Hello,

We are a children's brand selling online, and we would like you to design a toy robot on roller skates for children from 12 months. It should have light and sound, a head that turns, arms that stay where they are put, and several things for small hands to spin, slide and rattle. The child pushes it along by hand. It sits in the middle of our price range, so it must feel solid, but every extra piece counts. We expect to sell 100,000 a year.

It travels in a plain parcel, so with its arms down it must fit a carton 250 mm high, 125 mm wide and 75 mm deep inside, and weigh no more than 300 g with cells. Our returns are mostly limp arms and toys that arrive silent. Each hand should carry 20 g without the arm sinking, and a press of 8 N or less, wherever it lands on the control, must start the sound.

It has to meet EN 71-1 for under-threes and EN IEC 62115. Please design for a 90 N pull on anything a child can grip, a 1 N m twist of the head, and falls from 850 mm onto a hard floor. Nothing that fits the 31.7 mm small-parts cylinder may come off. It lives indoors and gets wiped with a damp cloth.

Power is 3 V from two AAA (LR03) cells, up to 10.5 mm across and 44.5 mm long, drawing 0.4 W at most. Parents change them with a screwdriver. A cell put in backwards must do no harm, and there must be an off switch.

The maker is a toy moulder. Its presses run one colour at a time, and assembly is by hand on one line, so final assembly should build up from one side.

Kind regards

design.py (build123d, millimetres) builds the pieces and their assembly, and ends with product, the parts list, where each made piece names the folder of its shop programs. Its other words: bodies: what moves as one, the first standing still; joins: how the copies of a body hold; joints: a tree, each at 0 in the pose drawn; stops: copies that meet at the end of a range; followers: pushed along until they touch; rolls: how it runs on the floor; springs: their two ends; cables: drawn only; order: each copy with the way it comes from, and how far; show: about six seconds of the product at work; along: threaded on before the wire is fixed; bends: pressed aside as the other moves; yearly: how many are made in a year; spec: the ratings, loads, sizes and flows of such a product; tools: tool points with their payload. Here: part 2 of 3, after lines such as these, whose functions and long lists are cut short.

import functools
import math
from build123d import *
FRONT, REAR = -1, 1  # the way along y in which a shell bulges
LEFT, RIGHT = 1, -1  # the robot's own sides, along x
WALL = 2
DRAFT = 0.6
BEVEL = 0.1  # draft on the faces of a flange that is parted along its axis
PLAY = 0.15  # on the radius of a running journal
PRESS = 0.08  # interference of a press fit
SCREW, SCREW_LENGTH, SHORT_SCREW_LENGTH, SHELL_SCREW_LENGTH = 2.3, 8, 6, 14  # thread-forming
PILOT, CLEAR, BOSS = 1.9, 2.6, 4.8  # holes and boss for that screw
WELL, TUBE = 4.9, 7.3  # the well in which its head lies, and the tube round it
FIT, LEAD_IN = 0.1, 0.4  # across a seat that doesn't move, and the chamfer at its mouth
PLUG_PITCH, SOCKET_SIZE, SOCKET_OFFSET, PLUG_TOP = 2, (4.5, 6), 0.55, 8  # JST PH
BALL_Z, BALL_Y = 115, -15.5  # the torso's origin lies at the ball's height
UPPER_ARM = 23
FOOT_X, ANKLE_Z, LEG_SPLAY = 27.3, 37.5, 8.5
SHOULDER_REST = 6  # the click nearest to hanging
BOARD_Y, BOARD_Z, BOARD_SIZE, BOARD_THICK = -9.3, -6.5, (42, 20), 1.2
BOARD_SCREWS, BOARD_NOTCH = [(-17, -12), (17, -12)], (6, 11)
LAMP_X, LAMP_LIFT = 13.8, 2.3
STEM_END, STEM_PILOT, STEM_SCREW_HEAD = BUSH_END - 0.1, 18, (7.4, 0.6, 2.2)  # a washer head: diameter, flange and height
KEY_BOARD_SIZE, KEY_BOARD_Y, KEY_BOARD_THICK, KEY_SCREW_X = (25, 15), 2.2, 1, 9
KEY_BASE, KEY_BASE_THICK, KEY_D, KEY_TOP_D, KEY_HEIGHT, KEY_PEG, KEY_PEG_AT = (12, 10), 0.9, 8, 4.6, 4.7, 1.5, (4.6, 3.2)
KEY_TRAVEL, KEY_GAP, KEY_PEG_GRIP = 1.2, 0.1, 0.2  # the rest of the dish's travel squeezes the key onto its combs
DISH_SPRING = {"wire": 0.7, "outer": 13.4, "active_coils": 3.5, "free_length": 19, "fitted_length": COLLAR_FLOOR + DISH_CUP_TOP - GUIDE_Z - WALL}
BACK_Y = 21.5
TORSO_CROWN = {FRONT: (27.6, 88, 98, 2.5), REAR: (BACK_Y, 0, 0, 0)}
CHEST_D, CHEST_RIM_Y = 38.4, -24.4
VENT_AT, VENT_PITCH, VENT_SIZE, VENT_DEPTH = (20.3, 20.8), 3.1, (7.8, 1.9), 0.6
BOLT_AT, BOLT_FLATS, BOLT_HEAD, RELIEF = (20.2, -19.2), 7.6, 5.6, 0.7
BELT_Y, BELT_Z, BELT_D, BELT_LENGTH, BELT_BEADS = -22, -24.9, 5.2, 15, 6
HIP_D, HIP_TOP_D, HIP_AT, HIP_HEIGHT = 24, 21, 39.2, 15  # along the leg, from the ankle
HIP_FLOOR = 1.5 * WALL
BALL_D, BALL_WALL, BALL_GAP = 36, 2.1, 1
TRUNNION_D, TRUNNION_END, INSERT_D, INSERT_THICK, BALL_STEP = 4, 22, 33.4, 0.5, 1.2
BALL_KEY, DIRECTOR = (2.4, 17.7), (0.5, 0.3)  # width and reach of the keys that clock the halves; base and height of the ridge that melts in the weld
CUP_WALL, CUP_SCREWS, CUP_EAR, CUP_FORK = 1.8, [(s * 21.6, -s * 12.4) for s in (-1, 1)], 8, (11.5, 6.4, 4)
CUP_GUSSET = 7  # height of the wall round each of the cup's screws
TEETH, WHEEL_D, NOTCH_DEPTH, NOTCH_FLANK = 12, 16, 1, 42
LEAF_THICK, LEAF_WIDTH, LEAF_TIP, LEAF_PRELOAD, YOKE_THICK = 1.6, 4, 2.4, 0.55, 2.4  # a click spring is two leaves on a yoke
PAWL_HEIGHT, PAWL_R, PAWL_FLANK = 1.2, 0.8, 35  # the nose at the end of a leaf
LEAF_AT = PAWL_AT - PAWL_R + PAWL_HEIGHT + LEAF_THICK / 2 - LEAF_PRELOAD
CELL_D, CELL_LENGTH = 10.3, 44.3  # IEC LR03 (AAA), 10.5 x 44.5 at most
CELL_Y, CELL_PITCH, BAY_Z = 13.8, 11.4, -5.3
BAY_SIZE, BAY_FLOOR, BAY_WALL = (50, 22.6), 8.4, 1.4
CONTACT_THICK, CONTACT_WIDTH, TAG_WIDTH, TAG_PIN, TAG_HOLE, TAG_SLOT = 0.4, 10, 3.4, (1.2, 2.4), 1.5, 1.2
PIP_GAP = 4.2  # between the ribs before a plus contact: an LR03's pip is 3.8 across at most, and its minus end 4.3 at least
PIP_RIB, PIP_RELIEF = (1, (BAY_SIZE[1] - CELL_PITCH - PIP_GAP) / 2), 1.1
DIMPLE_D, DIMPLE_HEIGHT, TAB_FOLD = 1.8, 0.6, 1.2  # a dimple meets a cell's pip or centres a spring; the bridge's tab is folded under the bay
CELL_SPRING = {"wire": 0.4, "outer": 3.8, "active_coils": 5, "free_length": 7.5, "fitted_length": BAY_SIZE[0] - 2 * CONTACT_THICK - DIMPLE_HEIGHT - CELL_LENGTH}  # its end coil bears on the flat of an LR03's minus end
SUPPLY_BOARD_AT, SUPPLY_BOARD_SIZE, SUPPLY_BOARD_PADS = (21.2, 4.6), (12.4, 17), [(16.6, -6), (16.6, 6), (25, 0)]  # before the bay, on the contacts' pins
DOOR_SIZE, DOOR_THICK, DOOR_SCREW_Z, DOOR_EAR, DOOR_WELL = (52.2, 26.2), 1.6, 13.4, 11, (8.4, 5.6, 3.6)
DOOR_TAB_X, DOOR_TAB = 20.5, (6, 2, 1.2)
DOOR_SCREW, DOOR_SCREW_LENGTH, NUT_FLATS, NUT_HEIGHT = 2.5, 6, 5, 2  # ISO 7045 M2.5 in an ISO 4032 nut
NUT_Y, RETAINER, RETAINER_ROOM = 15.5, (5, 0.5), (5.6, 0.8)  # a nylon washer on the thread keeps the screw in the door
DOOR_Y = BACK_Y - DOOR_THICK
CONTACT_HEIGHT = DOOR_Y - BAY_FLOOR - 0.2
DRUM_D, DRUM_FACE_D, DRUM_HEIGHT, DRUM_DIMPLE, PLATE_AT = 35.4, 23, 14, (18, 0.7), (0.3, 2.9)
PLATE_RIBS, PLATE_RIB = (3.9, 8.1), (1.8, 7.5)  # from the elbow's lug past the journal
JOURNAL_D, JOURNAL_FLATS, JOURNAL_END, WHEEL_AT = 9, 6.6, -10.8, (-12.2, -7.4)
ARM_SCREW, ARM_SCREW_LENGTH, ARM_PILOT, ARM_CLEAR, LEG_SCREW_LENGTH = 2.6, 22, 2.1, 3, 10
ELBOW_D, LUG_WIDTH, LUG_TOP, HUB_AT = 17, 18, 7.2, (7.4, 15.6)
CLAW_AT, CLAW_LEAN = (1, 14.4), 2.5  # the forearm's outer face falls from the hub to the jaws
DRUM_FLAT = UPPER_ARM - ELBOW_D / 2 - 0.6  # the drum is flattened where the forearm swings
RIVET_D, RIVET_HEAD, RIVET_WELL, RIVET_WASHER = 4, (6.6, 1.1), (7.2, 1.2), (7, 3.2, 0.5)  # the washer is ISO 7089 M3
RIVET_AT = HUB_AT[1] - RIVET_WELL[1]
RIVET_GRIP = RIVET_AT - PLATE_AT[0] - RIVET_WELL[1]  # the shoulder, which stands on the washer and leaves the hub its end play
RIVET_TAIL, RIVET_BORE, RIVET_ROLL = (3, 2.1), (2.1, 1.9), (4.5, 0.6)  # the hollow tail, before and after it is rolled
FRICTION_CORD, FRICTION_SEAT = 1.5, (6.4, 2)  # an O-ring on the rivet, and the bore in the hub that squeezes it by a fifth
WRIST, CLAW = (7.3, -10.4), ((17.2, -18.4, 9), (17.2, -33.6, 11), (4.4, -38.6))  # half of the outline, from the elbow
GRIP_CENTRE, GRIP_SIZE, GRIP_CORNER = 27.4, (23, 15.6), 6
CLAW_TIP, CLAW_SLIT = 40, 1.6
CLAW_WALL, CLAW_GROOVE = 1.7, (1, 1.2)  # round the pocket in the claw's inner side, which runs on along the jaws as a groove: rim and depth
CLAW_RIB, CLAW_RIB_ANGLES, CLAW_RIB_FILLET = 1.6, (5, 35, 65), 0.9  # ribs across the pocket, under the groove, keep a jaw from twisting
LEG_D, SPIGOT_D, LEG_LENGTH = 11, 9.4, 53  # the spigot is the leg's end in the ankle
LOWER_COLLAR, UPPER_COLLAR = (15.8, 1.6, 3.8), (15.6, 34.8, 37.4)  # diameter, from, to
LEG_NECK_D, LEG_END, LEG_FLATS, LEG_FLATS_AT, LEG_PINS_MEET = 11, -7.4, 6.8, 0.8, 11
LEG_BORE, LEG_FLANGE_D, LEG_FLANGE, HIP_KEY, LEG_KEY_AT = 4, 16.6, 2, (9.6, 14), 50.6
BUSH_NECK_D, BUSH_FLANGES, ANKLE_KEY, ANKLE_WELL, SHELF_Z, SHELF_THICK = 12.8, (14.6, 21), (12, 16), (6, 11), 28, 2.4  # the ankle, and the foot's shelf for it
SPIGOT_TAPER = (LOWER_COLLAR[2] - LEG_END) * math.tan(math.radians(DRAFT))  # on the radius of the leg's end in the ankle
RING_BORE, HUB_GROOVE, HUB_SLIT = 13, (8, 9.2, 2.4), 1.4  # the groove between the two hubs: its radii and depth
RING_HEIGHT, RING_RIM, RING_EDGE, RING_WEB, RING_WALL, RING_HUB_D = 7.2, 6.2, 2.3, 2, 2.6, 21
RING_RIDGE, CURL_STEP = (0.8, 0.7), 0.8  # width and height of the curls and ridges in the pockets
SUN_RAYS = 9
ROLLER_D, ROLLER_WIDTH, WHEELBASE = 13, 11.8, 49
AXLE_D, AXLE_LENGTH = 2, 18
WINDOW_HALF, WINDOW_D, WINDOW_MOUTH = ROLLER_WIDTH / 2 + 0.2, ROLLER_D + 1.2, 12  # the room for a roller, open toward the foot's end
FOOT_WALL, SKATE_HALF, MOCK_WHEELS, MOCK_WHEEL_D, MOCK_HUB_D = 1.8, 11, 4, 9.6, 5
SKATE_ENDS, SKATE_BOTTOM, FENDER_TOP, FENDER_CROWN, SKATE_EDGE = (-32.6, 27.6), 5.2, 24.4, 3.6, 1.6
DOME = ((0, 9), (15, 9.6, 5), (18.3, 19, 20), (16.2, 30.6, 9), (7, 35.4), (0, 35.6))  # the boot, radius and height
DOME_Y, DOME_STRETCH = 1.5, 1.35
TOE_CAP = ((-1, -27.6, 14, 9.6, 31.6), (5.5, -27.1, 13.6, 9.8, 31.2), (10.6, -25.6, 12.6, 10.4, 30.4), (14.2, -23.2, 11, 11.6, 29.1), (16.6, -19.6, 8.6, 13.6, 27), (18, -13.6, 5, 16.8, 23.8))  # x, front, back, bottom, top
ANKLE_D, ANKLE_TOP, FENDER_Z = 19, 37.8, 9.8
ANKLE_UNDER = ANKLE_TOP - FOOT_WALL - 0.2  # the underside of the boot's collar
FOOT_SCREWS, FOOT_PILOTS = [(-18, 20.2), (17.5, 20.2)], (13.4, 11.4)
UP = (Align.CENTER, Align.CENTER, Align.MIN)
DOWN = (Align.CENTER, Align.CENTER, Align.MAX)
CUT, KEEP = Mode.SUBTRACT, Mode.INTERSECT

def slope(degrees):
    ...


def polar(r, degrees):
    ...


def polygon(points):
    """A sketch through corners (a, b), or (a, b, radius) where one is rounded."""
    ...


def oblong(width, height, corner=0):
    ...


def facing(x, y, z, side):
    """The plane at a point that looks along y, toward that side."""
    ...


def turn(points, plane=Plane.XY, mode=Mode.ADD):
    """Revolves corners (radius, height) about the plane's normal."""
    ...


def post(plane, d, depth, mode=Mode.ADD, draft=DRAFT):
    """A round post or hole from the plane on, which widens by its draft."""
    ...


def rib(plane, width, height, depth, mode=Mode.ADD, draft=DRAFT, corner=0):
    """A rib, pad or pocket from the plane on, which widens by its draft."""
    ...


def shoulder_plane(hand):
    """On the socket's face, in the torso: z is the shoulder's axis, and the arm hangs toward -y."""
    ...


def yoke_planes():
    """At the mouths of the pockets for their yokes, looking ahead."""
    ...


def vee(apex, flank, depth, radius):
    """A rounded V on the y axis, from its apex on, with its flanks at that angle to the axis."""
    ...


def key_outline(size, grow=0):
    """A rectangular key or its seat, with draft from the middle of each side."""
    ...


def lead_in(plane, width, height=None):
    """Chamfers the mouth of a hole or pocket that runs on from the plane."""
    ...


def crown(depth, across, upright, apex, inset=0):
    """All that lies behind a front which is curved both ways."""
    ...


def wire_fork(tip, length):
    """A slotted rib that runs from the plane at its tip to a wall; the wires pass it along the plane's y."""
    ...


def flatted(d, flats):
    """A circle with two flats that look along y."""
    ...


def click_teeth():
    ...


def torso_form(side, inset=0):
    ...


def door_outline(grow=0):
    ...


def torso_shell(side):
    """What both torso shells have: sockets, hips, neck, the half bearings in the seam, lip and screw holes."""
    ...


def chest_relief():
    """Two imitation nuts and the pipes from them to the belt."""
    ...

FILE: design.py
def make_torso_front():
    ball, bore = facing(0, BALL_Y, 0, FRONT), BALL_D / 2 + BALL_GAP
    skin, rim = Plane.XZ.offset(16), BALL_Y - CHEST_RIM_Y
    bead = lambda d: polygon([(-16, BELT_Z - d / 2 - 0.1), (-16, BELT_Z + d / 2 + 0.1), (BELT_Y - d / 2, BELT_Z + d / 2, d / 2 - 0.1), (BELT_Y - d / 2, BELT_Z - d / 2, d / 2 - 0.1)])
    with BuildPart() as trim:
        extrude(skin * chest_relief(), 14)
        add(torso_form(FRONT, -RELIEF), mode=KEEP)
        with BuildPart():  # slotted heads on the nuts
            with BuildSketch(skin):
                with Locations(*(Location((s * BOLT_AT[0], BOLT_AT[1]), s * 50) for s in (-1, 1))):
                    Circle(BOLT_HEAD / 2)
                    Rectangle(BOLT_HEAD + 1, 1, mode=CUT)
            extrude(amount=14)
            add(crown(*TORSO_CROWN[FRONT], -2 * RELIEF), mode=KEEP)
        extrude(Plane.YZ * bead(BELT_D - 0.9), BELT_LENGTH / 2 - 0.3, both=True)
        pitch = (BELT_LENGTH + 0.6) / BELT_BEADS
        for k in range(BELT_BEADS):
            extrude(Plane.YZ.offset(k * pitch - BELT_LENGTH / 2) * bead(BELT_D), pitch - 0.6)
        add(torso_form(FRONT, VENT_DEPTH), mode=CUT)
    with BuildPart() as vents:
        with BuildSketch(skin):
            with Locations(*(Location((s * VENT_AT[0], VENT_AT[1]), s * 46) for s in (-1, 1))):
                with GridLocations(0, VENT_PITCH, 1, 3):
                    SlotOverall(*VENT_SIZE)
        extrude(amount=14)
        add(torso_form(FRONT, VENT_DEPTH), mode=CUT)
    with BuildPart() as front:
        add(torso_shell(FRONT))
        add(trim.part)
        add(vents.part, mode=CUT)
        turn([(0, -1), (bore, -1), (CHEST_D / 2, rim, 0.8), (CHEST_D / 2 + 5, rim + 2.6), (CHEST_D / 2 + 5, 20), (0, 20)], ball, CUT)
        with Locations(Plane((0, BALL_Y, 0), (0, 1, 0), (1, 0, 0))):
            Cylinder(TRUNNION_D / 2 + PLAY, 2 * TRUNNION_END, mode=CUT)
        for x, z in CUP_SCREWS:
            post(facing(x, BALL_Y, z, FRONT), PILOT, 6.6, CUT, -DRAFT)
        for mouth in yoke_planes():
            pocket = (2 * LEAF_AT + LEAF_THICK + FIT, LEAF_WIDTH + FIT)
            rib(mouth, *pocket, YOKE_THICK, CUT, 0)
            lead_in(mouth, *pocket)
    return front.part


def cell_heights():
    return BAY_Z - CELL_PITCH / 2, BAY_Z + CELL_PITCH / 2


def plus_ends():
    """The way along x in which each cell's pip points, and its height."""
    return list(zip((1, -1), cell_heights()))


def tag_slots():
    """In the bay's floor, for the two contacts' tags and the bridge's tab."""
    x = (BAY_SIZE[0] - TAG_SLOT) / 2
    return [*((x, z) for z in cell_heights()), (-x, BAY_Z)]


def make_torso_rear():
    floor, depth, end = facing(0, BAY_FLOOR, BAY_Z, REAR), DOOR_Y - BAY_FLOOR, BAY_SIZE[0] / 2
    with BuildPart() as bay:
        rib(floor, *BAY_SIZE, depth + 0.5)
        rib(facing(0, CELL_Y - 1.5, BAY_Z, FRONT), 30, 1, depth, CUT)  # between the cells
        for s in (-1, 1):  # ribs behind which the contacts slide in
            for z in (BAY_Z - BAY_SIZE[1] / 2, BAY_Z + BAY_SIZE[1] / 2):
                rib(facing(s * (end - CONTACT_THICK - 0.55), CELL_Y + 2, z, FRONT), 0.9, 2.8, depth, CUT)
        rib(facing(end - CONTACT_THICK - 0.55, CELL_Y + 2, BAY_Z, FRONT), 0.9, 3, depth, CUT)
        for s, z in plus_ends():  # ribs that let only a cell's pip reach a plus contact; the wall stands back behind them
            for way in (-1, 1):
                at = z + way * (PIP_GAP + PIP_RIB[1]) / 2
                rib(facing(s * end, BAY_FLOOR, at, REAR), 2 * PIP_RELIEF, PIP_RIB[1], depth + 0.5)
                rib(facing(s * (end - CONTACT_THICK - FIT - PIP_RIB[0] / 2), CELL_Y + 2.2, at, FRONT), *PIP_RIB, depth, CUT)
        rib(facing(end, CELL_Y + 2, BAY_Z, FRONT), 1.6, CELL_PITCH - CONTACT_WIDTH - 0.2, depth, CUT)
    with BuildPart() as rear:
        add(torso_shell(REAR))
        add(bay.part, mode=CUT)
        for hand in (LEFT, RIGHT):
            post(shoulder_plane(hand).offset(WHEEL_AT[0] - 1), WHEEL_D + 1.4, 3, CUT, 0)  # the bay's corners give way to the click wheels
        for x, z in SUPPLY_BOARD_PADS:
            post(facing(x, SUPPLY_BOARD_AT[1], BAY_Z + z, REAR), 2, BAY_FLOOR - SUPPLY_BOARD_AT[1] - 0.5)
        extrude(Plane.XZ.offset(-DOOR_Y) * door_outline(PLAY), -3, mode=CUT)
        post(facing(0, BACK_Y - DOOR_WELL[2], DOOR_SCREW_Z, REAR), DOOR_WELL[0] + 0.6, 5, CUT)
        post(facing(0, BACK_Y - DOOR_WELL[2], DOOR_SCREW_Z, FRONT), *RETAINER_ROOM, CUT, 0)
        post(facing(0, NUT_Y, DOOR_SCREW_Z, REAR), DOOR_SCREW + 0.5, 5, CUT, 0)
        with BuildSketch(facing(0, NUT_Y, DOOR_SCREW_Z, FRONT)):
            RegularPolygon((NUT_FLATS - PRESS) / 2, 6, major_radius=False)
        extrude(amount=3, mode=CUT)
        for x, z in tag_slots():
            rib(facing(x, BAY_FLOOR, z, FRONT), TAG_SLOT, TAG_WIDTH + 0.4, BAY_WALL, CUT, 0)
        for s in (-1, 1):  # windows under which the door's tabs hook
            rib(facing(s * DOOR_TAB_X, BACK_Y - WALL, BAY_Z - DOOR_SIZE[1] / 2, FRONT), DOOR_TAB[0] + 0.5, 2 * DOOR_TAB[1] + 0.8, DOOR_TAB[2] + 0.8, CUT, 0)
            rib(facing(s * DOOR_TAB_X, DOOR_Y, BAY_Z - DOOR_SIZE[1] / 2 + 1.2, FRONT), DOOR_TAB[0] + 0.5, 2.4 + 2 * PLAY, 1, CUT, 0)
    return rear.part


def make_battery_door():
    edge, (well, bore, depth) = BAY_Z - DOOR_SIZE[1] / 2, DOOR_WELL
    hook = BACK_Y - WALL - 0.05
    with BuildPart() as door:
        extrude(Plane.XZ.offset(-DOOR_Y) * door_outline(), -DOOR_THICK)
        fillet(door.edges().group_by(Axis.Y)[-1], 0.4)
        post(facing(0, BACK_Y - depth, DOOR_SCREW_Z, REAR), well, depth - DOOR_THICK)
        post(facing(0, BACK_Y - depth + 1.4, DOOR_SCREW_Z, REAR), bore, depth, CUT)
        post(facing(0, BACK_Y - depth, DOOR_SCREW_Z, REAR), DOOR_SCREW + 0.4, depth, CUT, 0)
        tab = polygon([(DOOR_Y, edge), (DOOR_Y, edge + 2), (hook - DOOR_TAB[2], edge + 1.6), (hook - DOOR_TAB[2], edge - DOOR_TAB[1]), (hook - 0.3, edge - DOOR_TAB[1]), (hook, edge - 1), (hook, edge)])
        for s in (-1, 1):
            extrude(Plane.YZ.offset(s * DOOR_TAB_X) * tab, DOOR_TAB[0] / 2, both=True)
        for z in cell_heights():  # ribs that keep the cells down
            rib(facing(0, CELL_Y + CELL_D / 2 + 0.2, z, REAR), 30, 1, DOOR_Y - CELL_Y - CELL_D / 2 - 0.2, draft=0)
    return door.part


def contact_corners():
    """A single contact's outline; y = 0 is the edge that stands on the bay's floor. Its tag ends in a pin for the supply board."""
    w, t, p, shoulder = CONTACT_WIDTH / 2, TAG_WIDTH / 2, TAG_PIN[0] / 2, round(SUPPLY_BOARD_AT[1] - BAY_FLOOR, 2)
    half = [(p, round(shoulder - TAG_PIN[1], 2), 0.4), (p, shoulder), (t, shoulder, 0.4), (t, 0), (w, 0, 0.6), (w, CONTACT_HEIGHT, 0.6)]
    return [*half, *((-x, *rest) for x, *rest in half[::-1])]


def bridge_corners(tab):
    w, t = (CONTACT_WIDTH + CELL_PITCH) / 2, TAG_WIDTH / 2
    return [(-t, -tab), (t, -tab), (t, 0), (w, 0, 0.6), (w, CONTACT_HEIGHT, 0.6), (-w, CONTACT_HEIGHT, 0.6), (-w, 0, 0.6), (-t, 0)]


def dimple_places(count):
    return [((k - (count - 1) / 2) * CELL_PITCH, CELL_Y - BAY_FLOOR) for k in range(count)]


def dimples(count):
    """Embosses a contact toward the cells."""
    for rise, mode in ((CONTACT_THICK, Mode.ADD), (0, CUT)):
        with Locations(*((x, y, rise) for x, y in dimple_places(count))):
            Cone(DIMPLE_D / 2 + DIMPLE_HEIGHT, DIMPLE_D / 2, DIMPLE_HEIGHT, align=UP, mode=mode)


def make_cell_contact():
    with BuildPart() as contact:
        extrude(polygon(contact_corners()), CONTACT_THICK)
        dimples(1)
    return contact.part


def flat_bridge(tab):
    with BuildPart() as bridge:
        extrude(polygon(bridge_corners(tab)), CONTACT_THICK)
        dimples(2)
    return bridge.part


def make_cell_bridge():
    knee, t = -BAY_WALL - 0.05, CONTACT_THICK
    with BuildPart() as bridge:
        add(flat_bridge(-knee))
        extrude(Plane.YZ * polygon([(knee, t), (knee, -TAB_FOLD), (knee - t, -TAB_FOLD), (knee - t, t, t - 0.05)]), TAG_WIDTH / 2, both=True)
    return bridge.part


def make_supply_board():
    with BuildPart() as board:
        with BuildSketch():
            RectangleRounded(*SUPPLY_BOARD_SIZE, 1)
            for (x, y), d in supply_board_holes():
                with Locations((x, y)):
                    Circle(d / 2, mode=CUT)
        extrude(amount=BOARD_THICK)
    return board.part


def coil(spring):
    with BuildPart() as tube:
        Cylinder(spring["outer"] / 2, spring["fitted_length"], align=UP)
        Cylinder(spring["outer"] / 2 - spring["wire"], spring["fitted_length"], align=UP, mode=CUT)
    return tube.part


def make_cell_spring():
    return coil(CELL_SPRING)


def make_dish_spring():
    return coil(DISH_SPRING)


def ball_half(tongue):
    """A hemisphere toward +z, with half of each trunnion; its rim has the tongue, the keys and the energy director of the welded joint, or the rebate for them."""
    r, step = BALL_D / 2, BALL_D / 2 - BALL_WALL + 1
    with BuildPart() as half:
        Sphere(r, rotation=(0, 0, 90))
        for way in (-1, 1):
            turn([(0, r - 1), (3.4, r - 1), (3.4, r + BALL_GAP - 0.6), (TRUNNION_D / 2, r + BALL_GAP - 0.4), (TRUNNION_D / 2, TRUNNION_END - 0.3, 0.4), (0, TRUNNION_END - 0.2)], Plane((0, 0, 0), (0, 0, -1), (way, 0, 0)))
        split(bisect_by=Plane.XY)
        if tongue:
            inner, outer, ridge = r - BALL_WALL, step - FIT / 2, (step + r) / 2
            rib(Plane.XY.offset(-BALL_STEP), 2 * BALL_KEY[1], BALL_KEY[0], BALL_STEP, draft=0)
            turn([(0, 0), (outer, 0), (outer, 0.3 - BALL_STEP), (outer - 0.3, -BALL_STEP), (0, -BALL_STEP)])
            turn([(ridge - DIRECTOR[0] / 2, 0), (ridge + DIRECTOR[0] / 2, 0), (ridge, -DIRECTOR[1])])  # drawn as moulded, into the rim that it melts on
            post(Plane.XY.offset(-BALL_STEP), 2 * inner, BALL_STEP, CUT, 0)
        else:
            post(Plane.XY, 2 * step, BALL_STEP + FIT + INSERT_THICK, CUT, 0)  # the tongue ends clear of the card
            rib(Plane.XY, 2 * BALL_KEY[1] + FIT, BALL_KEY[0] + FIT, BALL_STEP + FIT, CUT, 0)
        Sphere(r - BALL_WALL, arc_size1=0, align=(Align.CENTER, Align.CENTER, Align.MIN), rotation=(0, 0, 90), mode=CUT)
    return half.part


def make_ball_front():
    return ball_half(True)


def make_ball_rear():
    return ball_half(False)


def make_ball_insert():
    with BuildPart() as insert:
        Cylinder(INSERT_D / 2, INSERT_THICK, align=UP)
    return insert.part


def make_ball_cup():
    """Open toward -z; y is the torso's -z."""
    r = BALL_D / 2 + BALL_GAP
    screws = [(x, -z) for x, z in CUP_SCREWS]
    with BuildPart() as cup:
        with BuildSketch(Plane.XY.offset(WALL)):  # a wall round each screw ties its ear into the dome, for a fall on the ball
            SlotCenterPoint((0, 0), screws[0], CUP_EAR)
            SlotCenterPoint((0, 0), screws[0], WELL, mode=CUT)
        extrude(amount=CUP_GUSSET - WALL, taper=DRAFT)
        Sphere(r + CUP_WALL, arc_size1=0, align=UP, rotation=(0, 0, 90))
        with BuildSketch():
            Circle(r + WALL)
            SlotCenterPoint((0, 0), screws[0], CUP_EAR)
            neck, *shoulders = (mouth.origin for mouth in yoke_planes())  # ears that hold the click springs' yokes in their pockets
            with Locations((0, 2 - neck.Z)):
                RectangleRounded(CUP_EAR, 4 + LEAF_WIDTH, 1)
            with Locations(*((p.X - math.copysign(6, p.X), -p.Z) for p in shoulders)):
                RectangleRounded(15, CUP_EAR, 1)
            with Locations(*screws):
                Circle(CLEAR / 2, mode=CUT)
        extrude(amount=WALL)
        along = Plane((0, 0, 0), (0, 0, -1), (1, 0, 0))
        with BuildPart():  # half bearings for the trunnions
            with Locations(along):
                Cylinder(TRUNNION_D / 2 + 1.6, 2 * TRUNNION_END + 2.4)
            split(bisect_by=Plane.XY)
        with Locations(along):
            Cylinder(TRUNNION_D / 2 + PLAY, 2 * TRUNNION_END, mode=CUT)
        behind_nut = Plane((0, -DOOR_SCREW_Z, NUT_Y - NUT_HEIGHT - 0.3 - BALL_Y), (1, 0, 0), (0, 0, -1))
        with BuildPart():  # a tube that keeps the door's nut in its pocket
            post(behind_nut, BOSS, r)
            post(behind_nut, DOOR_SCREW + 0.4, r, CUT, -DRAFT)
        x, y, z = CUP_FORK
        wire_fork(Plane((x, -z, y - BALL_Y), (1, 0, 0), (0, 0, -1)), 8)  # the cell bay shuts its slot
        Sphere(r, rotation=(0, 0, 90), mode=CUT)
    return cup.part


def make_click_wheel():
    with BuildPart() as wheel:
        extrude(Plane.XY.offset(WHEEL_AT[0]) * click_teeth(), WHEEL_AT[1] - WHEEL_AT[0])
        extrude(Plane.XY.offset(JOURNAL_END) * flatted(JOURNAL_D + 0.1, JOURNAL_FLATS + 0.1), 5, mode=CUT)
        with BuildSketch(Plane.XY.offset(JOURNAL_END)):  # cored beside the flats
            with GridLocations(0, JOURNAL_FLATS + 4, 1, 2):
                SlotOverall(5, 1.4)
        extrude(amount=5, mode=CUT)
        post(Plane.XY.offset(WHEEL_AT[0]), ARM_CLEAR, 3, CUT, 0)
    return wheel.part


def make_click_spring():
    """Two leaves that press on the wheel from opposite sides, so that its bearing takes no load; origin on the wheel's axis."""
    inner, outer, blunt = LEAF_AT - LEAF_THICK / 2, LEAF_AT + LEAF_THICK / 2, PAWL_R / math.sin(math.radians(PAWL_FLANK)) - PAWL_R
    with BuildPart() as spring:
        with BuildSketch():
            add(both_halves([(inner, -BALL_Y, 0.8), (inner, -LEAF_TIP, 0.6), (outer, -LEAF_TIP, 0.6), (outer, YOKE_THICK - BALL_Y, 1)]))
            with PolarLocations(0, 2, 90):
                add(vee(inner - PAWL_HEIGHT - blunt, PAWL_FLANK, PAWL_HEIGHT + blunt, PAWL_R))
        extrude(amount=LEAF_WIDTH / 2, both=True)
    return spring.part


# ================================================================ arms
def drum(inset=0):
    r, face, low, top = DRUM_D / 2 - inset, DRUM_FACE_D / 2 - inset / 2, PLATE_AT[1], DRUM_HEIGHT - inset
    dimple, deep = DRUM_DIMPLE
    with BuildPart() as form:
        turn([(0, low), (r, low), (r - 0.4, 6.4, 12), (face + 2.2, top - 0.8, 3), (dimple / 2, top, 2), (dimple / 2 - 1.8, top - deep, 2), (0, top - deep)])
        split(bisect_by=Plane((0, inset - DRUM_FLAT, low), (1, 0, 0), (0, 1, -slope(1))))
    return form.part


def make_shoulder_cap():
    with BuildPart() as room:
        add(drum(WALL))
        post(Plane.XY.offset(PLATE_AT[1]), 2 * ARM_SCREW, DRUM_HEIGHT, CUT)
    with BuildPart() as cap:
        add(drum())
        add(room.part, mode=CUT)
        rib(Plane((0, WALL / 2 - DRUM_FLAT, PLATE_AT[1])), LUG_WIDTH + 0.3, 2 * WALL, LUG_TOP + 0.1 - PLATE_AT[1], CUT, -DRAFT)  # over the elbow's lug
        post(Plane.XY.offset(PLATE_AT[1]), ARM_PILOT, DRUM_HEIGHT - DRUM_DIMPLE[1] - WALL - PLATE_AT[1], CUT, -DRAFT)
    return cap.part


def lug_outline():
    """The elbow's lug, about the elbow. The forearm's wrist swings round its rounded quarter, and stops flat on its end and on its front side."""
    half, r, root = LUG_WIDTH / 2, ELBOW_D / 2, UPPER_ARM - DRUM_FLAT + WALL + 1
    with BuildSketch() as lug:
        with BuildLine():
            quarter = CenterArc((0, 0), r, 180, 90)
            Polyline(quarter @ 1, (2, -half), (half, -half), (half, root), (-half, root), (-half, 2), quarter @ 0)
        make_face()
        fillet(lug.vertices().sort_by_distance((half, -half, 0))[0], 1.8)  # the square corner stands out a little behind a bent elbow
    return lug.sketch


def make_left_shoulder_plate():
    """The drum's inner cover, with the shoulder's journal and the elbow's lug."""
    low, high = PLATE_AT
    elbow, inner, journal = Plane((0, -UPPER_ARM, 0)), DRUM_D / 2 - WALL - 0.25, JOURNAL_D - 0.05
    with BuildPart() as ribs:
        for x in (s * x for s in (-1, 1) for x in PLATE_RIBS):
            rib(Plane((x, 0, high)), PLATE_RIB[0], DRUM_D, PLATE_RIB[1], draft=-DRAFT)
        add(drum(WALL + 0.35), mode=KEEP)
    with BuildPart() as plate:
        turn([(0, low), (DRUM_D / 2, low, 0.7), (DRUM_D / 2, high), (0, high)])
        for end in (low, LUG_TOP):
            extrude(elbow.offset(high) * lug_outline(), abs(end - high), dir=(0, 0, end - high), taper=DRAFT)
        with BuildSketch(Plane.XY.offset(high)):  # a spigot that keys the cap
            for less, mode in ((0, Mode.ADD), (1.3, CUT)):
                with BuildSketch(mode=mode):
                    Circle(inner - less)
                    with Locations((0, WALL + 0.15 - DRUM_FLAT + less)):
                        Rectangle(DRUM_D, DRUM_D, align=(Align.CENTER, Align.MIN), mode=KEEP)
        extrude(amount=1.8)
        add(ribs.part)
        post(Plane.XY.offset(WHEEL_AT[1]), journal, low - WHEEL_AT[1])
        extrude(Plane.XY.offset(JOURNAL_END).rotated((0, 0, SHOULDER_REST)) * flatted(journal, JOURNAL_FLATS), WHEEL_AT[1] - JOURNAL_END)
        chamfer(plate.edges().group_by(Axis.Z)[0], LEAD_IN)
        post(Plane.XY.offset(JOURNAL_END), ARM_CLEAR, high - JOURNAL_END, CUT)
        post(elbow, RIVET_D - PRESS, LUG_TOP, CUT, 0)
        lead_in(Plane((0, -UPPER_ARM, LUG_TOP), (1, 0, 0), (0, 0, -1)), RIVET_D - PRESS)
        post(elbow.offset(low), *RIVET_WELL, CUT, 0)
    return plate.part


def make_right_shoulder_plate():
    return mirrored(make_left_shoulder_plate())


def both_halves(half):
    return polygon([*half, *((-x, *rest) for x, *rest in half[::-1])])


def claw_outline(inset):
    """The claw's ring, seen along the elbow's axis; it hangs toward -y."""
    with BuildSketch() as ring:
        add(both_halves([WRIST, *CLAW]))
        if inset:
            offset(amount=-inset, kind=Kind.INTERSECTION)
    return ring.sketch


def forearm_outline():
    r, lip = ELBOW_D / 2, CLAW[-1][0]
    return both_halves([(r + 0.25, r, r - 0.8), (*WRIST, 4), *CLAW, (lip, -CLAW_TIP, 1.2)])


def claw_pocket():
    """The pocket that cores the claw out from the inner side; its ribs fan out from the opening's corners."""
    x, y = GRIP_SIZE[0] / 2 - GRIP_CORNER, GRIP_SIZE[1] / 2 - GRIP_CORNER - GRIP_CENTRE
    with BuildSketch() as pocket:
        add(claw_outline(CLAW_WALL))
        add(grip_outline(CLAW_WALL), mode=CUT)
        with Locations((0, -GRIP_CENTRE - 2)):
            Rectangle(CLAW_TIP, CLAW_TIP, align=(Align.CENTER, Align.MAX), mode=CUT)
        with Locations(*(Location((s * x, y), 90 - s * (90 - angle)) for s in (-1, 1) for angle in CLAW_RIB_ANGLES)):
            Rectangle(CLAW_TIP, CLAW_RIB, align=(Align.MIN, Align.CENTER), mode=CUT)
        offset(amount=-CLAW_RIB_FILLET)
        offset(amount=CLAW_RIB_FILLET)
    return pocket.sketch


def grip_outline(grow=0):
    """The claw's opening and the slit between its jaws."""
    with BuildSketch() as grip:
        with Locations((0, -GRIP_CENTRE)):
            RectangleRounded(GRIP_SIZE[0] + 2 * grow, GRIP_SIZE[1] + 2 * grow, GRIP_CORNER + grow)
            Rectangle(CLAW_SLIT + 2 * grow, GRIP_SIZE[1], align=(Align.CENTER, Align.MAX))
    return grip.sketch


def make_forearm():
    (low, jaws), hub, top = CLAW_AT, HUB_AT[0], HUB_AT[1] + 1
    inner, outer, lean = Plane.XY.offset(low), Plane.XY.offset(top), (top - low) * slope(DRAFT)
    with BuildPart() as arm:
        extrude(inner * forearm_outline(), top - low, taper=DRAFT)
        split(bisect_by=Plane((0, 0, HUB_AT[1]), (1, 0, 0), (0, -slope(CLAW_LEAN), 1)), keep=Keep.BOTTOM)
        fillet(arm.faces().sort_by(Axis.Z)[-1].edges(), 0.9)
        loft([inner * grip_outline(0), outer * grip_outline(lean)], ruled=True, mode=CUT)
        rib(Plane((0, 0, hub), (0, 1, 0), (0, 0, -1)), LUG_WIDTH - 0.1, 2 * ELBOW_D, hub, CUT)  # room for the lug; the step is the elbow's stop
        extrude(inner * claw_pocket(), jaws - CLAW_WALL - low, taper=DRAFT, mode=CUT)
        extrude(inner * (claw_outline(CLAW_GROOVE[0]) - grip_outline(CLAW_GROOVE[0])), CLAW_GROOVE[1], mode=CUT)
        post(Plane.XY, RIVET_D + 0.2, top, CUT, 0)
        post(Plane.XY.offset(hub), *FRICTION_SEAT, CUT, 0)
        lead_in(Plane.XY.offset(hub), FRICTION_SEAT[0])
        post(Plane.XY.offset(RIVET_AT), RIVET_WELL[0], top - RIVET_AT, CUT, 0)
    return arm.part


def make_elbow_rivet():
    """A shoulder rivet as set, with its hollow tail rolled over the washer."""
    r, tail, (head, high), (bore, deep), (roll, low) = RIVET_D / 2, RIVET_TAIL[0] / 2, RIVET_HEAD, RIVET_BORE, RIVET_ROLL
    under, floor = -RIVET_GRIP - RIVET_WASHER[2], deep - RIVET_GRIP - RIVET_TAIL[1]
    with BuildPart() as rivet:
        with BuildSketch(Plane.XZ):
            with BuildLine():
                shank = Polyline((head / 2, high / 2), (head / 2, 0), (r, 0), (r, -RIVET_GRIP), (tail, -RIVET_GRIP), (tail, under), (roll / 2, under))
                dome = TangentArc((0, high), shank @ 0, tangent=(1, 0))
                lip = SagittaArc(shank @ 1, (bore / 2, under), low)
                Polyline(lip @ 1, (bore / 2, floor), (0, floor), dome @ 0)
            make_face()
        revolve(axis=Axis.Z)
    return rivet.part

# ================================================================ legs and rings
def collar(r, d, low, high, root=()):
    """The corners of a collar on a shaft of radius r, from below."""
    return [(r, low - BEVEL, *root), (d / 2, low, 0.5), (d / 2, high, 0.5), (r, high + BEVEL, *root)]


def make_leg():
    """z runs up the leg from the ankle, and x outward. The rings are threaded over its lower end."""
    r, neck, hip, thrust = LEG_D / 2, LEG_NECK_D / 2, HIP_AT + HIP_FLOOR + 0.2, LEG_KEY_AT - BEVEL
    spigot, step = SPIGOT_D / 2, LOWER_COLLAR[2] + 2 * BEVEL  # the step stays just clear of the ankle
    with BuildPart() as leg:
        turn([(0, LEG_END), (spigot - SPIGOT_TAPER, LEG_END), (spigot, step, 0.4), (r, step + BEVEL), *collar(r, *UPPER_COLLAR, [0.8])[:3], (neck, UPPER_COLLAR[2] + BEVEL, 0.8), *collar(neck, LEG_FLANGE_D, hip, hip + LEG_FLANGE),
              *collar(neck, LEG_FLANGE_D, thrust - LEG_FLANGE, thrust), (0, LEG_KEY_AT)])  # in the hip one flange takes a pull, the other a push
        extrude(Plane.XY.offset(thrust - 1) * key_outline(HIP_KEY), LEG_LENGTH + 1 - thrust)
        for way in (-1, 1):  # flats that key the ankle
            rib(Plane((0, way * (LEG_FLATS / 2 + 1), LEG_END)), LEG_D, 2, LEG_FLATS_AT - LEG_END, CUT, -DRAFT)
        chamfer(leg.edges().group_by(Axis.Z)[0], LEAD_IN)
        turn([(0, LEG_END), (ARM_PILOT / 2 + 0.05, LEG_END), (ARM_PILOT / 2 - 0.15, LEG_PINS_MEET), (LEG_BORE / 2 - 0.15, LEG_PINS_MEET), (LEG_BORE / 2 + 0.25, LEG_LENGTH), (0, LEG_LENGTH)], mode=CUT)  # two core pins
        rib(Plane.XY.offset(thrust - 0.2), LEG_BORE + 1, HIP_KEY[1] - 2 * WALL, LEG_LENGTH, CUT, corner=1.5)
    return leg.part


def make_ankle():
    """The lower collar, in the leg's frame. It is screwed on once the rings are on the leg, and stands upright in the foot."""
    r, under, shelf = BUSH_NECK_D / 2, ANKLE_UNDER - ANKLE_Z - BEVEL, SHELF_Z - ANKLE_Z + 0.05
    upright, mouth = Plane.XY.rotated((0, LEG_SPLAY, 0)), Plane((0, 0, LOWER_COLLAR[2] + BEVEL), (1, 0, 0), (0, 0, -1))
    floor = Plane((0, 0, LEG_END - WALL), (1, 0, 0), (0, 0, -1))
    with BuildPart() as ankle:
        turn([(0, LOWER_COLLAR[1] - BEVEL), *collar(r - 1, *LOWER_COLLAR), (0, LOWER_COLLAR[2] + BEVEL)])
        turn([(0, under - LEG_FLANGE - BEVEL), *collar(r, BUSH_FLANGES[0], under - LEG_FLANGE, under), (r, 2.6), (0, 2.6)], upright)  # takes a pull
        turn([(0, shelf + 1), (r, shelf + 1), (r, under - 1), (0, under - 1)])
        turn([(0, shelf), *collar(r - 1, BUSH_FLANGES[1], shelf + BEVEL, shelf + LEG_FLANGE + 0.4), (0, shelf + LEG_FLANGE + 0.5)], upright)  # takes a push
        extrude(upright.offset(shelf + 1) * key_outline(ANKLE_KEY), -SHELF_THICK - 1.2)
        post(mouth, SPIGOT_D + FIT, mouth.origin.Z - LEG_FLATS_AT + 0.2, CUT, -DRAFT)
        extrude(Plane.XY.offset(LEG_END) * flatted(SPIGOT_D + FIT - 2 * SPIGOT_TAPER, LEG_FLATS + FIT), LEG_FLATS_AT - LEG_END, taper=-DRAFT, mode=CUT)
        lead_in(mouth, SPIGOT_D + FIT)
        post(floor.offset(-WALL), ARM_CLEAR, WALL, CUT, 0)
        rib(floor, *ANKLE_WELL, 6, CUT, corner=2)
    return ankle.part


def lobes(discs, notch):
    """An outline of overlapping discs (x, y, radius), with rounded notches."""
    with BuildSketch() as shape:
        for x, y, r in discs:
            with Locations(Location((x, y), math.degrees(math.atan2(-y, -x)))):
                Circle(r)
        fillet(shape.vertices(), notch)
    return shape.sketch


def curl():
    """A spiral ridge of three half turns."""
    with BuildSketch() as spiral:
        with BuildLine():
            turns = [CenterArc(((k % 2 - 0.5) * CURL_STEP, 0), (k + 1) * CURL_STEP, 180 * k, 180) for k in range(3)]
            offset(turns, RING_RIDGE[0] / 2)
        make_face()
    return spiral.sketch


def ring(rim, pockets, studs=(), knobs=(), ridges=()):
    """A ring from its rim, the pockets in both faces, round studs (x, y, diameter) and ridges in these, and the places of knobs that are cored from below."""
    bore = RING_BORE / 2
    with BuildPart() as body:
        extrude(rim, RING_RIM / 2, both=True)
        fillet(body.edges().group_by(Axis.Z)[0] + body.edges().group_by(Axis.Z)[-1], RING_EDGE)
        for way in (-1, 1):
            extrude(Plane.XY.offset(way * RING_WEB / 2) * pockets, RING_HEIGHT / 2, dir=(0, 0, way), mode=CUT)
        for x, y, d in studs:
            turn([(0, -RING_WEB), (d / 2, -RING_WEB, 0.6), (d / 2, RING_WEB, 0.6), (0, RING_WEB)], Plane((x, y, 0)))
        for ridge in ridges:
            extrude(ridge, RING_WEB / 2 + RING_RIDGE[1], both=True)
        for x, y in knobs:
            post(Plane((x, y, RING_RIM / 2 - WALL), (1, 0, 0), (0, 0, -1)), 2.2, RING_RIM, CUT, 1)
        h, hub = RING_HEIGHT / 2, RING_HUB_D / 2
        turn([(0, -h), (hub, -h, 0.5), (hub + 0.1, 0), (hub, h, 0.5), (0, h)])
        turn([(0, -h), (bore + 0.1, -h), (bore, 0), (bore + 0.1, h), (0, h)], mode=CUT)
        for way in (-1, 1):  # a groove between the inner and the outer hub; the inner one is slit
            (inner, outer, deep), middle = HUB_GROOVE, Plane((0, 0, 0), (1, 0, 0), (0, 0, way))
            turn([(inner, h - deep), (outer, h - deep), (outer + 0.05, h), (inner - 0.05, h)], middle, CUT)
            rib(middle, HUB_SLIT, inner + outer, h, CUT)
    return body.part


def dished(discs, less=RING_WALL):
    """Pockets that leave a wall round each of the discs."""
    with BuildSketch() as pockets:
        for x, y, r in discs:
            with Locations((x, y)):
                Circle(r - less)
    return pockets.sketch


def make_clover_ring():
    leaves = [(*polar(11, 45 + 90 * k), 9) for k in range(4)]
    return ring(lobes([(0, 0, 8), *leaves], 1), dished(leaves), ridges=[Location(polar(13.9, 45 + 90 * k), 135 + 90 * k) * curl() for k in range(4)])


def make_butterfly_ring():
    half = [(3.6, 16.4, 3), (4.2, 11.6, 0.5), (17.4, 16, 4), (20.8, 2.4, 7), (13.6, -2, 0.8), (19.4, -9, 5), (10.6, -18.6, 5), (3.4, -11.8, 0.6), (3, -15.8, 2.6)]
    wing = [(5, 8.4), (15.4, 12.4, 1.6), (17.6, 3.8, 4), (8.6, -2), (15.8, -9.2, 2.6), (10.4, -14.8, 2.6), (4, -8.6)]
    return ring(both_halves(half), both_halves(wing), [(s * x, y, 2.4) for s in (-1, 1) for x, y in ((14, 4.6), (12.6, 8.4), (10.6, -9.6))], [(0, -12.8), (0, 13.2)])


def make_bee_ring():
    wings, head, tail = [(s * 11.6, 1.5, 8.2) for s in (-1, 1)], (0, -6.5, 10.2), (0, 9.5, 8.6)
    feelers = [(s * 5.8, -16.2, 3.4) for s in (-1, 1)]
    return ring(lobes([(0, 0, 10), *wings, head, tail, *feelers], 0.8), dished([*wings, head, tail]), knobs=[feeler[:2] for feeler in feelers],
                ridges=[Location((s * 13.9, 1.8), 90 * s) * curl() for s in (-1, 1)])


def make_sun_ring():
    rays = lambda valley, tip, r: polygon([p for k in range(SUN_RAYS) for p in ((*polar(tip, 360 * k / SUN_RAYS - 90), r), (*polar(valley, 360 * (k + 0.5) / SUN_RAYS - 90), 0.6))])
    ridges = [Location(polar(14, 360 * k / SUN_RAYS - 90), 360 * k / SUN_RAYS - 90) * oblong(8, RING_RIDGE[0]) for k in range(SUN_RAYS)]
    return ring(rays(15, 21.4, 3), rays(12.2, 17.4, 0.6), ridges=ridges)


# ================================================================ feet
def axle_places():
    return [(s * WHEELBASE / 2, ROLLER_D / 2) for s in (-1, 1)]


def across(x, y, z, way):
    """The plane in a foot that looks along x."""
    return Plane((way * x, y, z), (0, 1, 0), (way, 0, 0))


def wheel_places():
    return [(WHEELBASE * (k / (MOCK_WHEELS - 1) - 0.5), ROLLER_D / 2) for k in range(MOCK_WHEELS)]


def skate_outline(inset, out):
    """The skate from the side, with the fender over its toe roller; out runs from 0 at the seam to 1 at the flank."""
    lean = inset + 0.3 * out
    front, back, bottom, top = SKATE_ENDS[0] + lean + 0.7 * out**2, SKATE_ENDS[1] - lean, SKATE_BOTTOM + lean, FENDER_TOP - 1.1 * lean - FENDER_CROWN * out**2
    return polygon([(front, FENDER_Z - 0.6 + lean, 2), (front + 1, top - 4.6 + lean / 2, 6 - inset), (front + 9.6 - lean, top, 4), (back - 4, 17 - lean, 3), (back, bottom, 2), (front + 7, bottom, 3)])


@functools.cache
def foot_form(inset=0):
    """The +x half of a foot; with an inset, the room in it."""
    (widest, middle), upright = DOME[2][:2], Plane((0, 0, 0), (-1, 0, 0), (0, 0, 1))
    thin, flat = 1 - inset / widest, 1 - inset / (DOME[-1][1] - middle - 3.4)
    with BuildPart() as dome:
        turn([(r * thin, middle + 3.4 + (z - middle - 3.4) * flat, *(c * thin for c in corner)) for r, z, *corner in DOME], upright)
        scale(by=(1, (DOME_STRETCH - inset / widest) / thin, 1))
    with BuildPart() as skate:
        loft([Plane.YZ.offset(out * (SKATE_HALF - inset + 0.5) - 0.5) * skate_outline(inset, out) for out in (0, 0.5, 1)])
        if inset < SKATE_EDGE - 0.5:
            fillet(skate.faces().sort_by(Axis.X)[-1].edges(), SKATE_EDGE - inset)
    with BuildPart() as form:
        add(dome.part.moved(Pos(0, DOME_Y)))
        sections = []
        for k, (x, front, back, bottom, top) in enumerate(TOE_CAP):
            lean = k / (len(TOE_CAP) - 1) * 1.35  # of the wall, from the seam to the flank
            less, high = inset * math.cos(lean), top - bottom - 2 * inset * math.cos(lean)
            sections.append(across(x - inset * math.sin(lean), (front + back) / 2, (top + bottom) / 2, 1) * oblong(back - front - 2 * less, high, 0.44 * high))
        loft(sections)
        turn([(0, 30), (ANKLE_D / 2 + 0.3 - inset, 30), (ANKLE_D / 2 - inset, ANKLE_TOP - 0.2 - inset, 2.4 - inset), (0, ANKLE_TOP + 0.2 - inset)], upright)
        add(skate.part)
        for y, z in wheel_places():
            r = MOCK_WHEEL_D / 2 - inset
            turn([(0, -1), (r + 0.15, -1), (r, SKATE_HALF + 0.3 - inset, 0.6), (0, SKATE_HALF + 0.3 - inset)], Plane((0, y, z), (0, 0, 1), (1, 0, 0)))
        split(bisect_by=Plane.YZ)
    return form.part


def foot_half(screwed):
    """The +x half of a foot. The half on the inner side takes the screws' heads, the other their threads."""
    with BuildPart() as room:
        add(foot_form(FOOT_WALL))
        for y, z in FOOT_SCREWS:
            post(across(0, y, z, 1), TUBE if screwed else BOSS, 20, CUT, 1.5 if screwed else DRAFT)
        for y, z in axle_places():
            post(across(WINDOW_HALF, y, z, 1), MOCK_WHEEL_D - 3, 6, CUT)
        rib(across(0, 0, SHELF_Z - SHELF_THICK / 2, 1), ANKLE_KEY[1] + 2 * SHELF_THICK, SHELF_THICK, 20, CUT)  # shelf that keys and carries the ankle
    with BuildPart() as half:
        add(foot_form())
        for y, z in wheel_places():
            turn([(0, 0), (MOCK_HUB_D / 2, 0), (MOCK_HUB_D / 2 - 0.1, 2.4, 1.9), (0, 2.4)], across(SKATE_HALF, y, z, 1))
        add(room.part, mode=CUT)
        for (y, z), way in zip(axle_places(), (-1, 1)):
            post(across(0, y, z, 1), WINDOW_D, WINDOW_HALF, CUT, -DRAFT)
            rib(across(0, y + way * WINDOW_MOUTH / 2, FENDER_Z / 2, 1), WINDOW_MOUTH, FENDER_Z, WINDOW_HALF, CUT, -DRAFT)
            post(across(WINDOW_HALF, y, z, 1), AXLE_D, AXLE_LENGTH / 2 + 0.2 - WINDOW_HALF, CUT, 0)
        post(Plane.XY.offset(ANKLE_UNDER - 1), BUSH_NECK_D + FIT, 5, CUT, 0)
        extrude(Plane.XY.offset(SHELF_Z + 0.5) * key_outline(ANKLE_KEY, FIT), -SHELF_THICK - 1, mode=CUT)
        for (y, z), pilot_depth in zip(FOOT_SCREWS, FOOT_PILOTS):
            if screwed:
                post(across(0, y, z, 1), CLEAR, WALL, CUT, 0)
                post(across(WALL, y, z, 1), WELL, 20, CUT, 1.5)
            else:
                post(across(0, y, z, 1), PILOT, pilot_depth, CUT, -DRAFT)
    return half.part


def mirrored(half):
    with BuildPart() as other:
        mirror(half, about=Plane.YZ)
    return other.part


def make_left_foot_outer():
    return foot_half(False)


def make_left_foot_inner():
    return mirrored(foot_half(True))


def make_right_foot_outer():
    return mirrored(foot_half(False))


def make_right_foot_inner():
    return foot_half(True)


def make_roller():
    r, w, hub = ROLLER_D / 2, ROLLER_WIDTH / 2, AXLE_D / 2 + 0.1
    with BuildPart() as roller:  # cored from both ends
        turn([(hub, -w), (hub + 1.4, -w), (hub + 1.5, -1), (r - 1.8, -1), (r - 1.7, 0.2 - w), (r - 0.06, 0.2 - w, 0.6), (r, 0), (r - 0.06, w - 0.2, 0.6), (r - 1.7, w - 0.2), (r - 1.8, 1),
              (hub + 1.5, 1), (hub + 1.4, w), (hub, w)])
    return roller.part


# ================================================================ boards' holes
WIRE_HOLE, LAMP_HOLE, SOCKET_HOLE, LAMP_PITCH, WIRE_PITCH = 0.7, 0.9, 0.75, 2.54, 3.7
SUPPLY_PADS = [(12.3, -8.3), (12.3, -8.3 + WIRE_PITCH)]  # on the main board: plus and minus
SOCKETS = {"J2": (-8.8, -6.4, 4), "J3": (7, -6.4, 2)}  # on the main board, for speaker and switch, and for the key: middle and pins
SUPPLY_SOCKET_X = 0.8  # on the supply board, with its pins upright
KEY_PADS_Y = KEY_BOARD_Y + KEY_BOARD_SIZE[1] / 2 - 1.7


def pair(x, y, pitch):
    return [(x - pitch / 2, y), (x + pitch / 2, y)]


def socket_pins(x, y, pins):
    return [(x + (k - (pins - 1) / 2) * PLUG_PITCH, y) for k in range(pins)]


def main_board_holes():
    """The board's x is the head's -x, and its y the head's z."""
    return [*(((-x, z - BOARD_Z), CLEAR) for x, z in BOARD_SCREWS), *((p, WIRE_HOLE) for p in SUPPLY_PADS), *((p, SOCKET_HOLE) for at in SOCKETS.values() for p in socket_pins(*at)),
            *((p, LAMP_HOLE) for s in (-1, 1) for p in pair(s * LAMP_X, -BOARD_Z, LAMP_PITCH))]


def supply_board_holes():
    """The board's x is the torso's x, and its y the torso's z: the contacts' pins, then the socket's."""
    x = BAY_SIZE[0] / 2 - CONTACT_THICK / 2 - SUPPLY_BOARD_AT[0]
    return [*(((x, z - BAY_Z), TAG_HOLE) for z in cell_heights()), *(((SUPPLY_SOCKET_X, s * PLUG_PITCH / 2), SOCKET_HOLE) for s in (-1, 1))]


def key_board_holes():
    return [*(((s * KEY_PEG_AT[0], s * KEY_PEG_AT[1]), KEY_PEG) for s in (-1, 1)), *((p, WIRE_HOLE) for p in pair(0, KEY_PADS_Y, WIRE_PITCH)),
            *((p, CLEAR) for p in pair(0, 0, 2 * KEY_SCREW_X))]


# ================================================================ bought parts
def tapping_screw(d, length):
    head, high = 1.9 * d, 0.83 * d
    with BuildPart() as screw:
        turn([(0, -length), (0.1 * d, -length), (d / 2, 0.8 * d - length), (d / 2, 0), (head / 2, 0), (head / 2, 0.55 * high), (0.33 * head, high), (0, high)])
        with Locations(*(Location((0, 0, high), (0, 0, angle)) for angle in (0, 90))):
            Box(1.05 * d, 0.22 * d, high, mode=CUT)
    return screw.part


def make_screw():
    return tapping_screw(SCREW, SCREW_LENGTH)


def make_shell_screw():
    return tapping_screw(SCREW, SHELL_SCREW_LENGTH)


def make_short_screw():
    return tapping_screw(SCREW, SHORT_SCREW_LENGTH)


def make_arm_screw():
    return tapping_screw(ARM_SCREW, ARM_SCREW_LENGTH)


def make_leg_screw():
    return tapping_screw(ARM_SCREW, LEG_SCREW_LENGTH)


def make_stem_screw():
    r, (flange, thick, high) = SCREW / 2, STEM_SCREW_HEAD
    with BuildPart() as screw:
        turn([(0, -SCREW_LENGTH), (0.2 * r, -SCREW_LENGTH), (r, 1.6 * r - SCREW_LENGTH), (r, 0), (flange / 2, 0), (flange / 2, thick), (1.9 * r, thick), (1.9 * r, high, 0.6), (0, high)])
        with Locations(*(Location((0, 0, high), (0, 0, angle)) for angle in (0, 90))):
            Box(2.1 * r, 0.44 * r, high, mode=CUT)
    return screw.part


def make_door_screw():
    r = DOOR_SCREW / 2
    with BuildPart() as screw:
        turn([(0, -DOOR_SCREW_LENGTH), (r - 0.3, -DOOR_SCREW_LENGTH), (r, 0.3 - DOOR_SCREW_LENGTH), (r, 0), (2 * r, 0), (2 * r, 0.94), (1.45, 2.1), (0, 2.1)])
        with Locations(*(Location((0, 0, 2.1), (0, 0, angle)) for angle in (0, 90))):
            Box(2.6, 0.55, 2, mode=CUT)
    return screw.part


def make_door_nut():
    with BuildPart() as nut:
        with BuildSketch():
            RegularPolygon(NUT_FLATS / 2, 6, major_radius=False)
            Circle(DOOR_SCREW / 2, mode=CUT)
        extrude(amount=NUT_HEIGHT)
    return nut.part


def make_retainer():
    with BuildPart() as washer:
        Cylinder(RETAINER[0] / 2, RETAINER[1], align=UP)
        Cylinder(DOOR_SCREW / 2, RETAINER[1], align=UP, mode=CUT)
    return washer.part


def make_rivet_washer():
    outer, bore, thick = RIVET_WASHER
    with BuildPart() as washer:
        Cylinder(outer / 2, thick, align=UP)
        Cylinder(bore / 2, thick, align=UP, mode=CUT)
    return washer.part


def plug_outline(pins):
    """The plug's body, with the rib that lets it in one way only."""
    with BuildSketch() as body:
        with Locations((0, -SOCKET_OFFSET)):
            Rectangle(pins * PLUG_PITCH + 0.9, SOCKET_SIZE[0] - 1)
            Rectangle(pins * PLUG_PITCH - 3, SOCKET_SIZE[0] / 2, align=(Align.CENTER, Align.MIN))
    return body.sketch


def socket(pins):
    width, height = SOCKET_SIZE
    with BuildPart() as header:
        rib(Plane((0, -SOCKET_OFFSET, 0)), pins * PLUG_PITCH + 1.9, width, height, draft=0)
        extrude(Plane.XY.offset(1.2) * plug_outline(pins), height, mode=CUT)
        with Locations(*((x, y, -3.4) for x, y in socket_pins(0, 0, pins))):
            Box(0.5, 0.5, 8, align=UP)
    return header.part


def plug(pins):
    with BuildPart() as housing:
        extrude(Plane.XY.offset(1.2) * plug_outline(pins), PLUG_TOP - 1.2)
        rib(Plane((0, -SOCKET_OFFSET, PLUG_TOP - 0.8)), pins * PLUG_PITCH + 1.8, SOCKET_SIZE[0], 0.8, draft=0)
        with Locations(*socket_pins(0, 0, pins)):
            Box(0.45, 0.45, 5, align=UP, mode=CUT)  # the contacts grip the pins
    return housing.part


def make_small_socket():
    return socket(2)


def make_large_socket():
    return socket(4)


def make_small_plug():
    return plug(2)


def make_large_plug():
    return plug(4)


def make_friction_ring():
    with BuildPart() as ring:
        Torus((RIVET_D + FRICTION_CORD) / 2, FRICTION_CORD / 2)
    return ring.part


def make_axle():
    with BuildPart() as axle:
        Cylinder(AXLE_D / 2, AXLE_LENGTH, align=UP)
        chamfer(axle.edges().filter_by(GeomType.CIRCLE), 0.2)
    return axle.part


def make_cell():
    r, top = CELL_D / 2, CELL_LENGTH - 1.2
    with BuildPart() as cell:
        turn([(0, 0), (r, 0, 0.4), (r, top, 0.4), (1.85, top), (1.85, CELL_LENGTH), (0, CELL_LENGTH)])
    return cell.part


def make_lamp():
    with BuildPart() as lamp:
        turn([(0, 0), (1.9, 0), (1.9, 1), (1.5, 1), (1.5, 5.2, 1.45), (0, 5.2)])
        with GridLocations(LAMP_PITCH, 0, 2, 1):
            Box(0.5, 0.5, 4, align=DOWN)
    return lamp.part


def make_key_pad():
    """The flat base of a silicone key, with its pegs and the skirt that buckles."""
    r, top, base = KEY_D / 2, KEY_TOP_D / 2, KEY_BASE_THICK
    with BuildPart() as pad:
        Box(*KEY_BASE, base, align=UP)
        turn([(0, base), (r, base), (top + 0.4, 2.8), (0, 2.8)])
        turn([(0, 0), (r - 0.5, 0), (r - 0.5, base - 0.1), (top + 0.03, 2.2), (top + 0.03, 2.8), (0, 2.8)], mode=CUT)
        with Locations(*((s * KEY_PEG_AT[0], s * KEY_PEG_AT[1]) for s in (-1, 1))):
            Cylinder((KEY_PEG + KEY_PEG_GRIP) / 2, KEY_BOARD_THICK - 0.1, align=DOWN)
    return pad.part


def make_key_top():
    """The key's top, with the carbon pill under it."""
    r = KEY_TOP_D / 2
    with BuildPart() as top:
        turn([(0, KEY_TRAVEL), (r - 0.3, KEY_TRAVEL), (r - 0.3, KEY_TRAVEL + 0.3), (r, KEY_TRAVEL + 0.3), (r, KEY_HEIGHT, 0.3), (0, KEY_HEIGHT)])
    return top.part


SPEAKER_D = 28  # outside diameter
SPEAKER_H = 5  # depth over all
SPEAKER_RIM = 2  # width of the gasket on the rim
SPEAKER_RIM_H = 0.6  # gasket thickness
SPEAKER_TRAY = 2.6  # basket depth, rim to floor
SPEAKER_FLOOR = 22  # diameter of the basket's floor
SPEAKER_CUP = 13.5  # magnet cup diameter
SPEAKER_VENT = 2.2  # vents in the floor
SPEAKER_TERMINALS_W = 5.1  # width of the terminal board
SPEAKER_TERMINALS_AT = (SPEAKER_FLOOR + SPEAKER_CUP) / 4  # its middle, from the axis


def make_speaker_basket():
    a, b, g = SPEAKER_D / 2 - SPEAKER_RIM - 0.8, SPEAKER_FLOOR / 2, -SPEAKER_RIM_H
    with BuildPart() as basket:
        with BuildSketch(Plane.XZ):  # 0.5 mm sheet, pressed to a tray with a flat rim
            with BuildLine():
                Polyline((0, -SPEAKER_TRAY), (b, -SPEAKER_TRAY), (a, g), (SPEAKER_D / 2, g), (SPEAKER_D / 2, g - 0.5), (a + 0.5, g - 0.5), (b + 0.4, -SPEAKER_TRAY - 0.5), (0, -SPEAKER_TRAY - 0.5), close=True)
            make_face()
        revolve(axis=Axis.Z)
        with PolarLocations((SPEAKER_CUP + SPEAKER_FLOOR) / 4, 6):
            Cylinder(SPEAKER_VENT / 2, 100, mode=Mode.SUBTRACT)
        with Locations((0, 0, -SPEAKER_H)):
            Cylinder(SPEAKER_CUP / 2, SPEAKER_H - SPEAKER_TRAY, align=(Align.CENTER, Align.CENTER, Align.MIN))  # the magnet in its cup
        fillet(basket.edges().group_by(Axis.Z)[0], 0.5)
    return basket.part


def make_speaker_cone():
    a, g, c = SPEAKER_D / 2 - SPEAKER_RIM, -SPEAKER_RIM_H, SPEAKER_CUP * 0.36
    roll, low = 0.07 * SPEAKER_D, -SPEAKER_TRAY + 0.6
    with BuildPart() as cone:
        with BuildSketch(Plane.XZ):  # rim, roll, cone and dome: one curve drawn twice, 0.25 mm apart
            with BuildLine():
                for up in (0, 0.25):
                    Line((a - 0.02, g + up), (a - 0.8, g + up))
                    ThreePointArc((a - 0.8, g + up), (a - 0.8 - roll / 2, g + up + 0.1 * roll), (a - 0.8 - roll, g + up))
                    Line((a - 0.8 - roll, g + up), (c, low + up))
                    ThreePointArc((c, low + up), (c / 2, low + up + 0.19 * c), (0, low + up + 0.25 * c))
                Line((a - 0.02, g), (a - 0.02, g + 0.25))
                Line((0, low + 0.25 * c), (0, low + 0.25 * c + 0.25))
            make_face()
        revolve(axis=Axis.Z)
    return cone.part


def make_speaker_gasket():
    with BuildPart() as gasket:
        Cylinder(SPEAKER_D / 2, SPEAKER_RIM_H, align=(Align.CENTER, Align.CENTER, Align.MAX))
        Cylinder(SPEAKER_D / 2 - SPEAKER_RIM, SPEAKER_RIM_H, align=(Align.CENTER, Align.CENTER, Align.MAX), mode=Mode.SUBTRACT)
    return gasket.part


def make_speaker_terminals():
    wide = (SPEAKER_FLOOR - SPEAKER_CUP) / 2 - 0.6
    with BuildPart() as terminals:
        with Locations((0, -SPEAKER_TERMINALS_AT, -SPEAKER_TRAY - 0.5)):
            Box(SPEAKER_TERMINALS_W, wide, 0.6, align=(Align.CENTER, Align.CENTER, Align.MAX))
        with Locations(*((s * SPEAKER_CUP * 0.1, -SPEAKER_TERMINALS_AT, -SPEAKER_TRAY - 1.1) for s in (-1, 1))):
            Cylinder(min(wide, SPEAKER_CUP * 0.2) * 0.4, 0.2, align=(Align.CENTER, Align.CENTER, Align.MAX))  # solder
    return terminals.part


SLIDE_SWITCH_L = 8.6  # body length along the travel
SLIDE_SWITCH_W = 4.4  # body width
SLIDE_SWITCH_H = 4.5  # body height, along the lever
SLIDE_SWITCH_TURN = 0  # 0: lever up from the board, 90: lever level with the board
SLIDE_SWITCH_MID = 2.25  # height of the body's middle above the board
SLIDE_SWITCH_LEVER = 2  # how far the lever stands out
SLIDE_SWITCH_LEVER_X = 2  # lever size along the travel
SLIDE_SWITCH_LEVER_Y = 1.5  # lever size across
SLIDE_SWITCH_TRAVEL = 2  # travel from one position to the next
SLIDE_SWITCH_WAYS = 2  # positions
SLIDE_SWITCH_PINS = [[-2, 0], [0, 0], [2, 0]]  # pins' places on the board, x and y
SLIDE_SWITCH_PEGS = [-4.1, 4.1]  # x of the frame's solder legs, if it has them
SLIDE_SWITCH_PIN = 0.6  # pin width
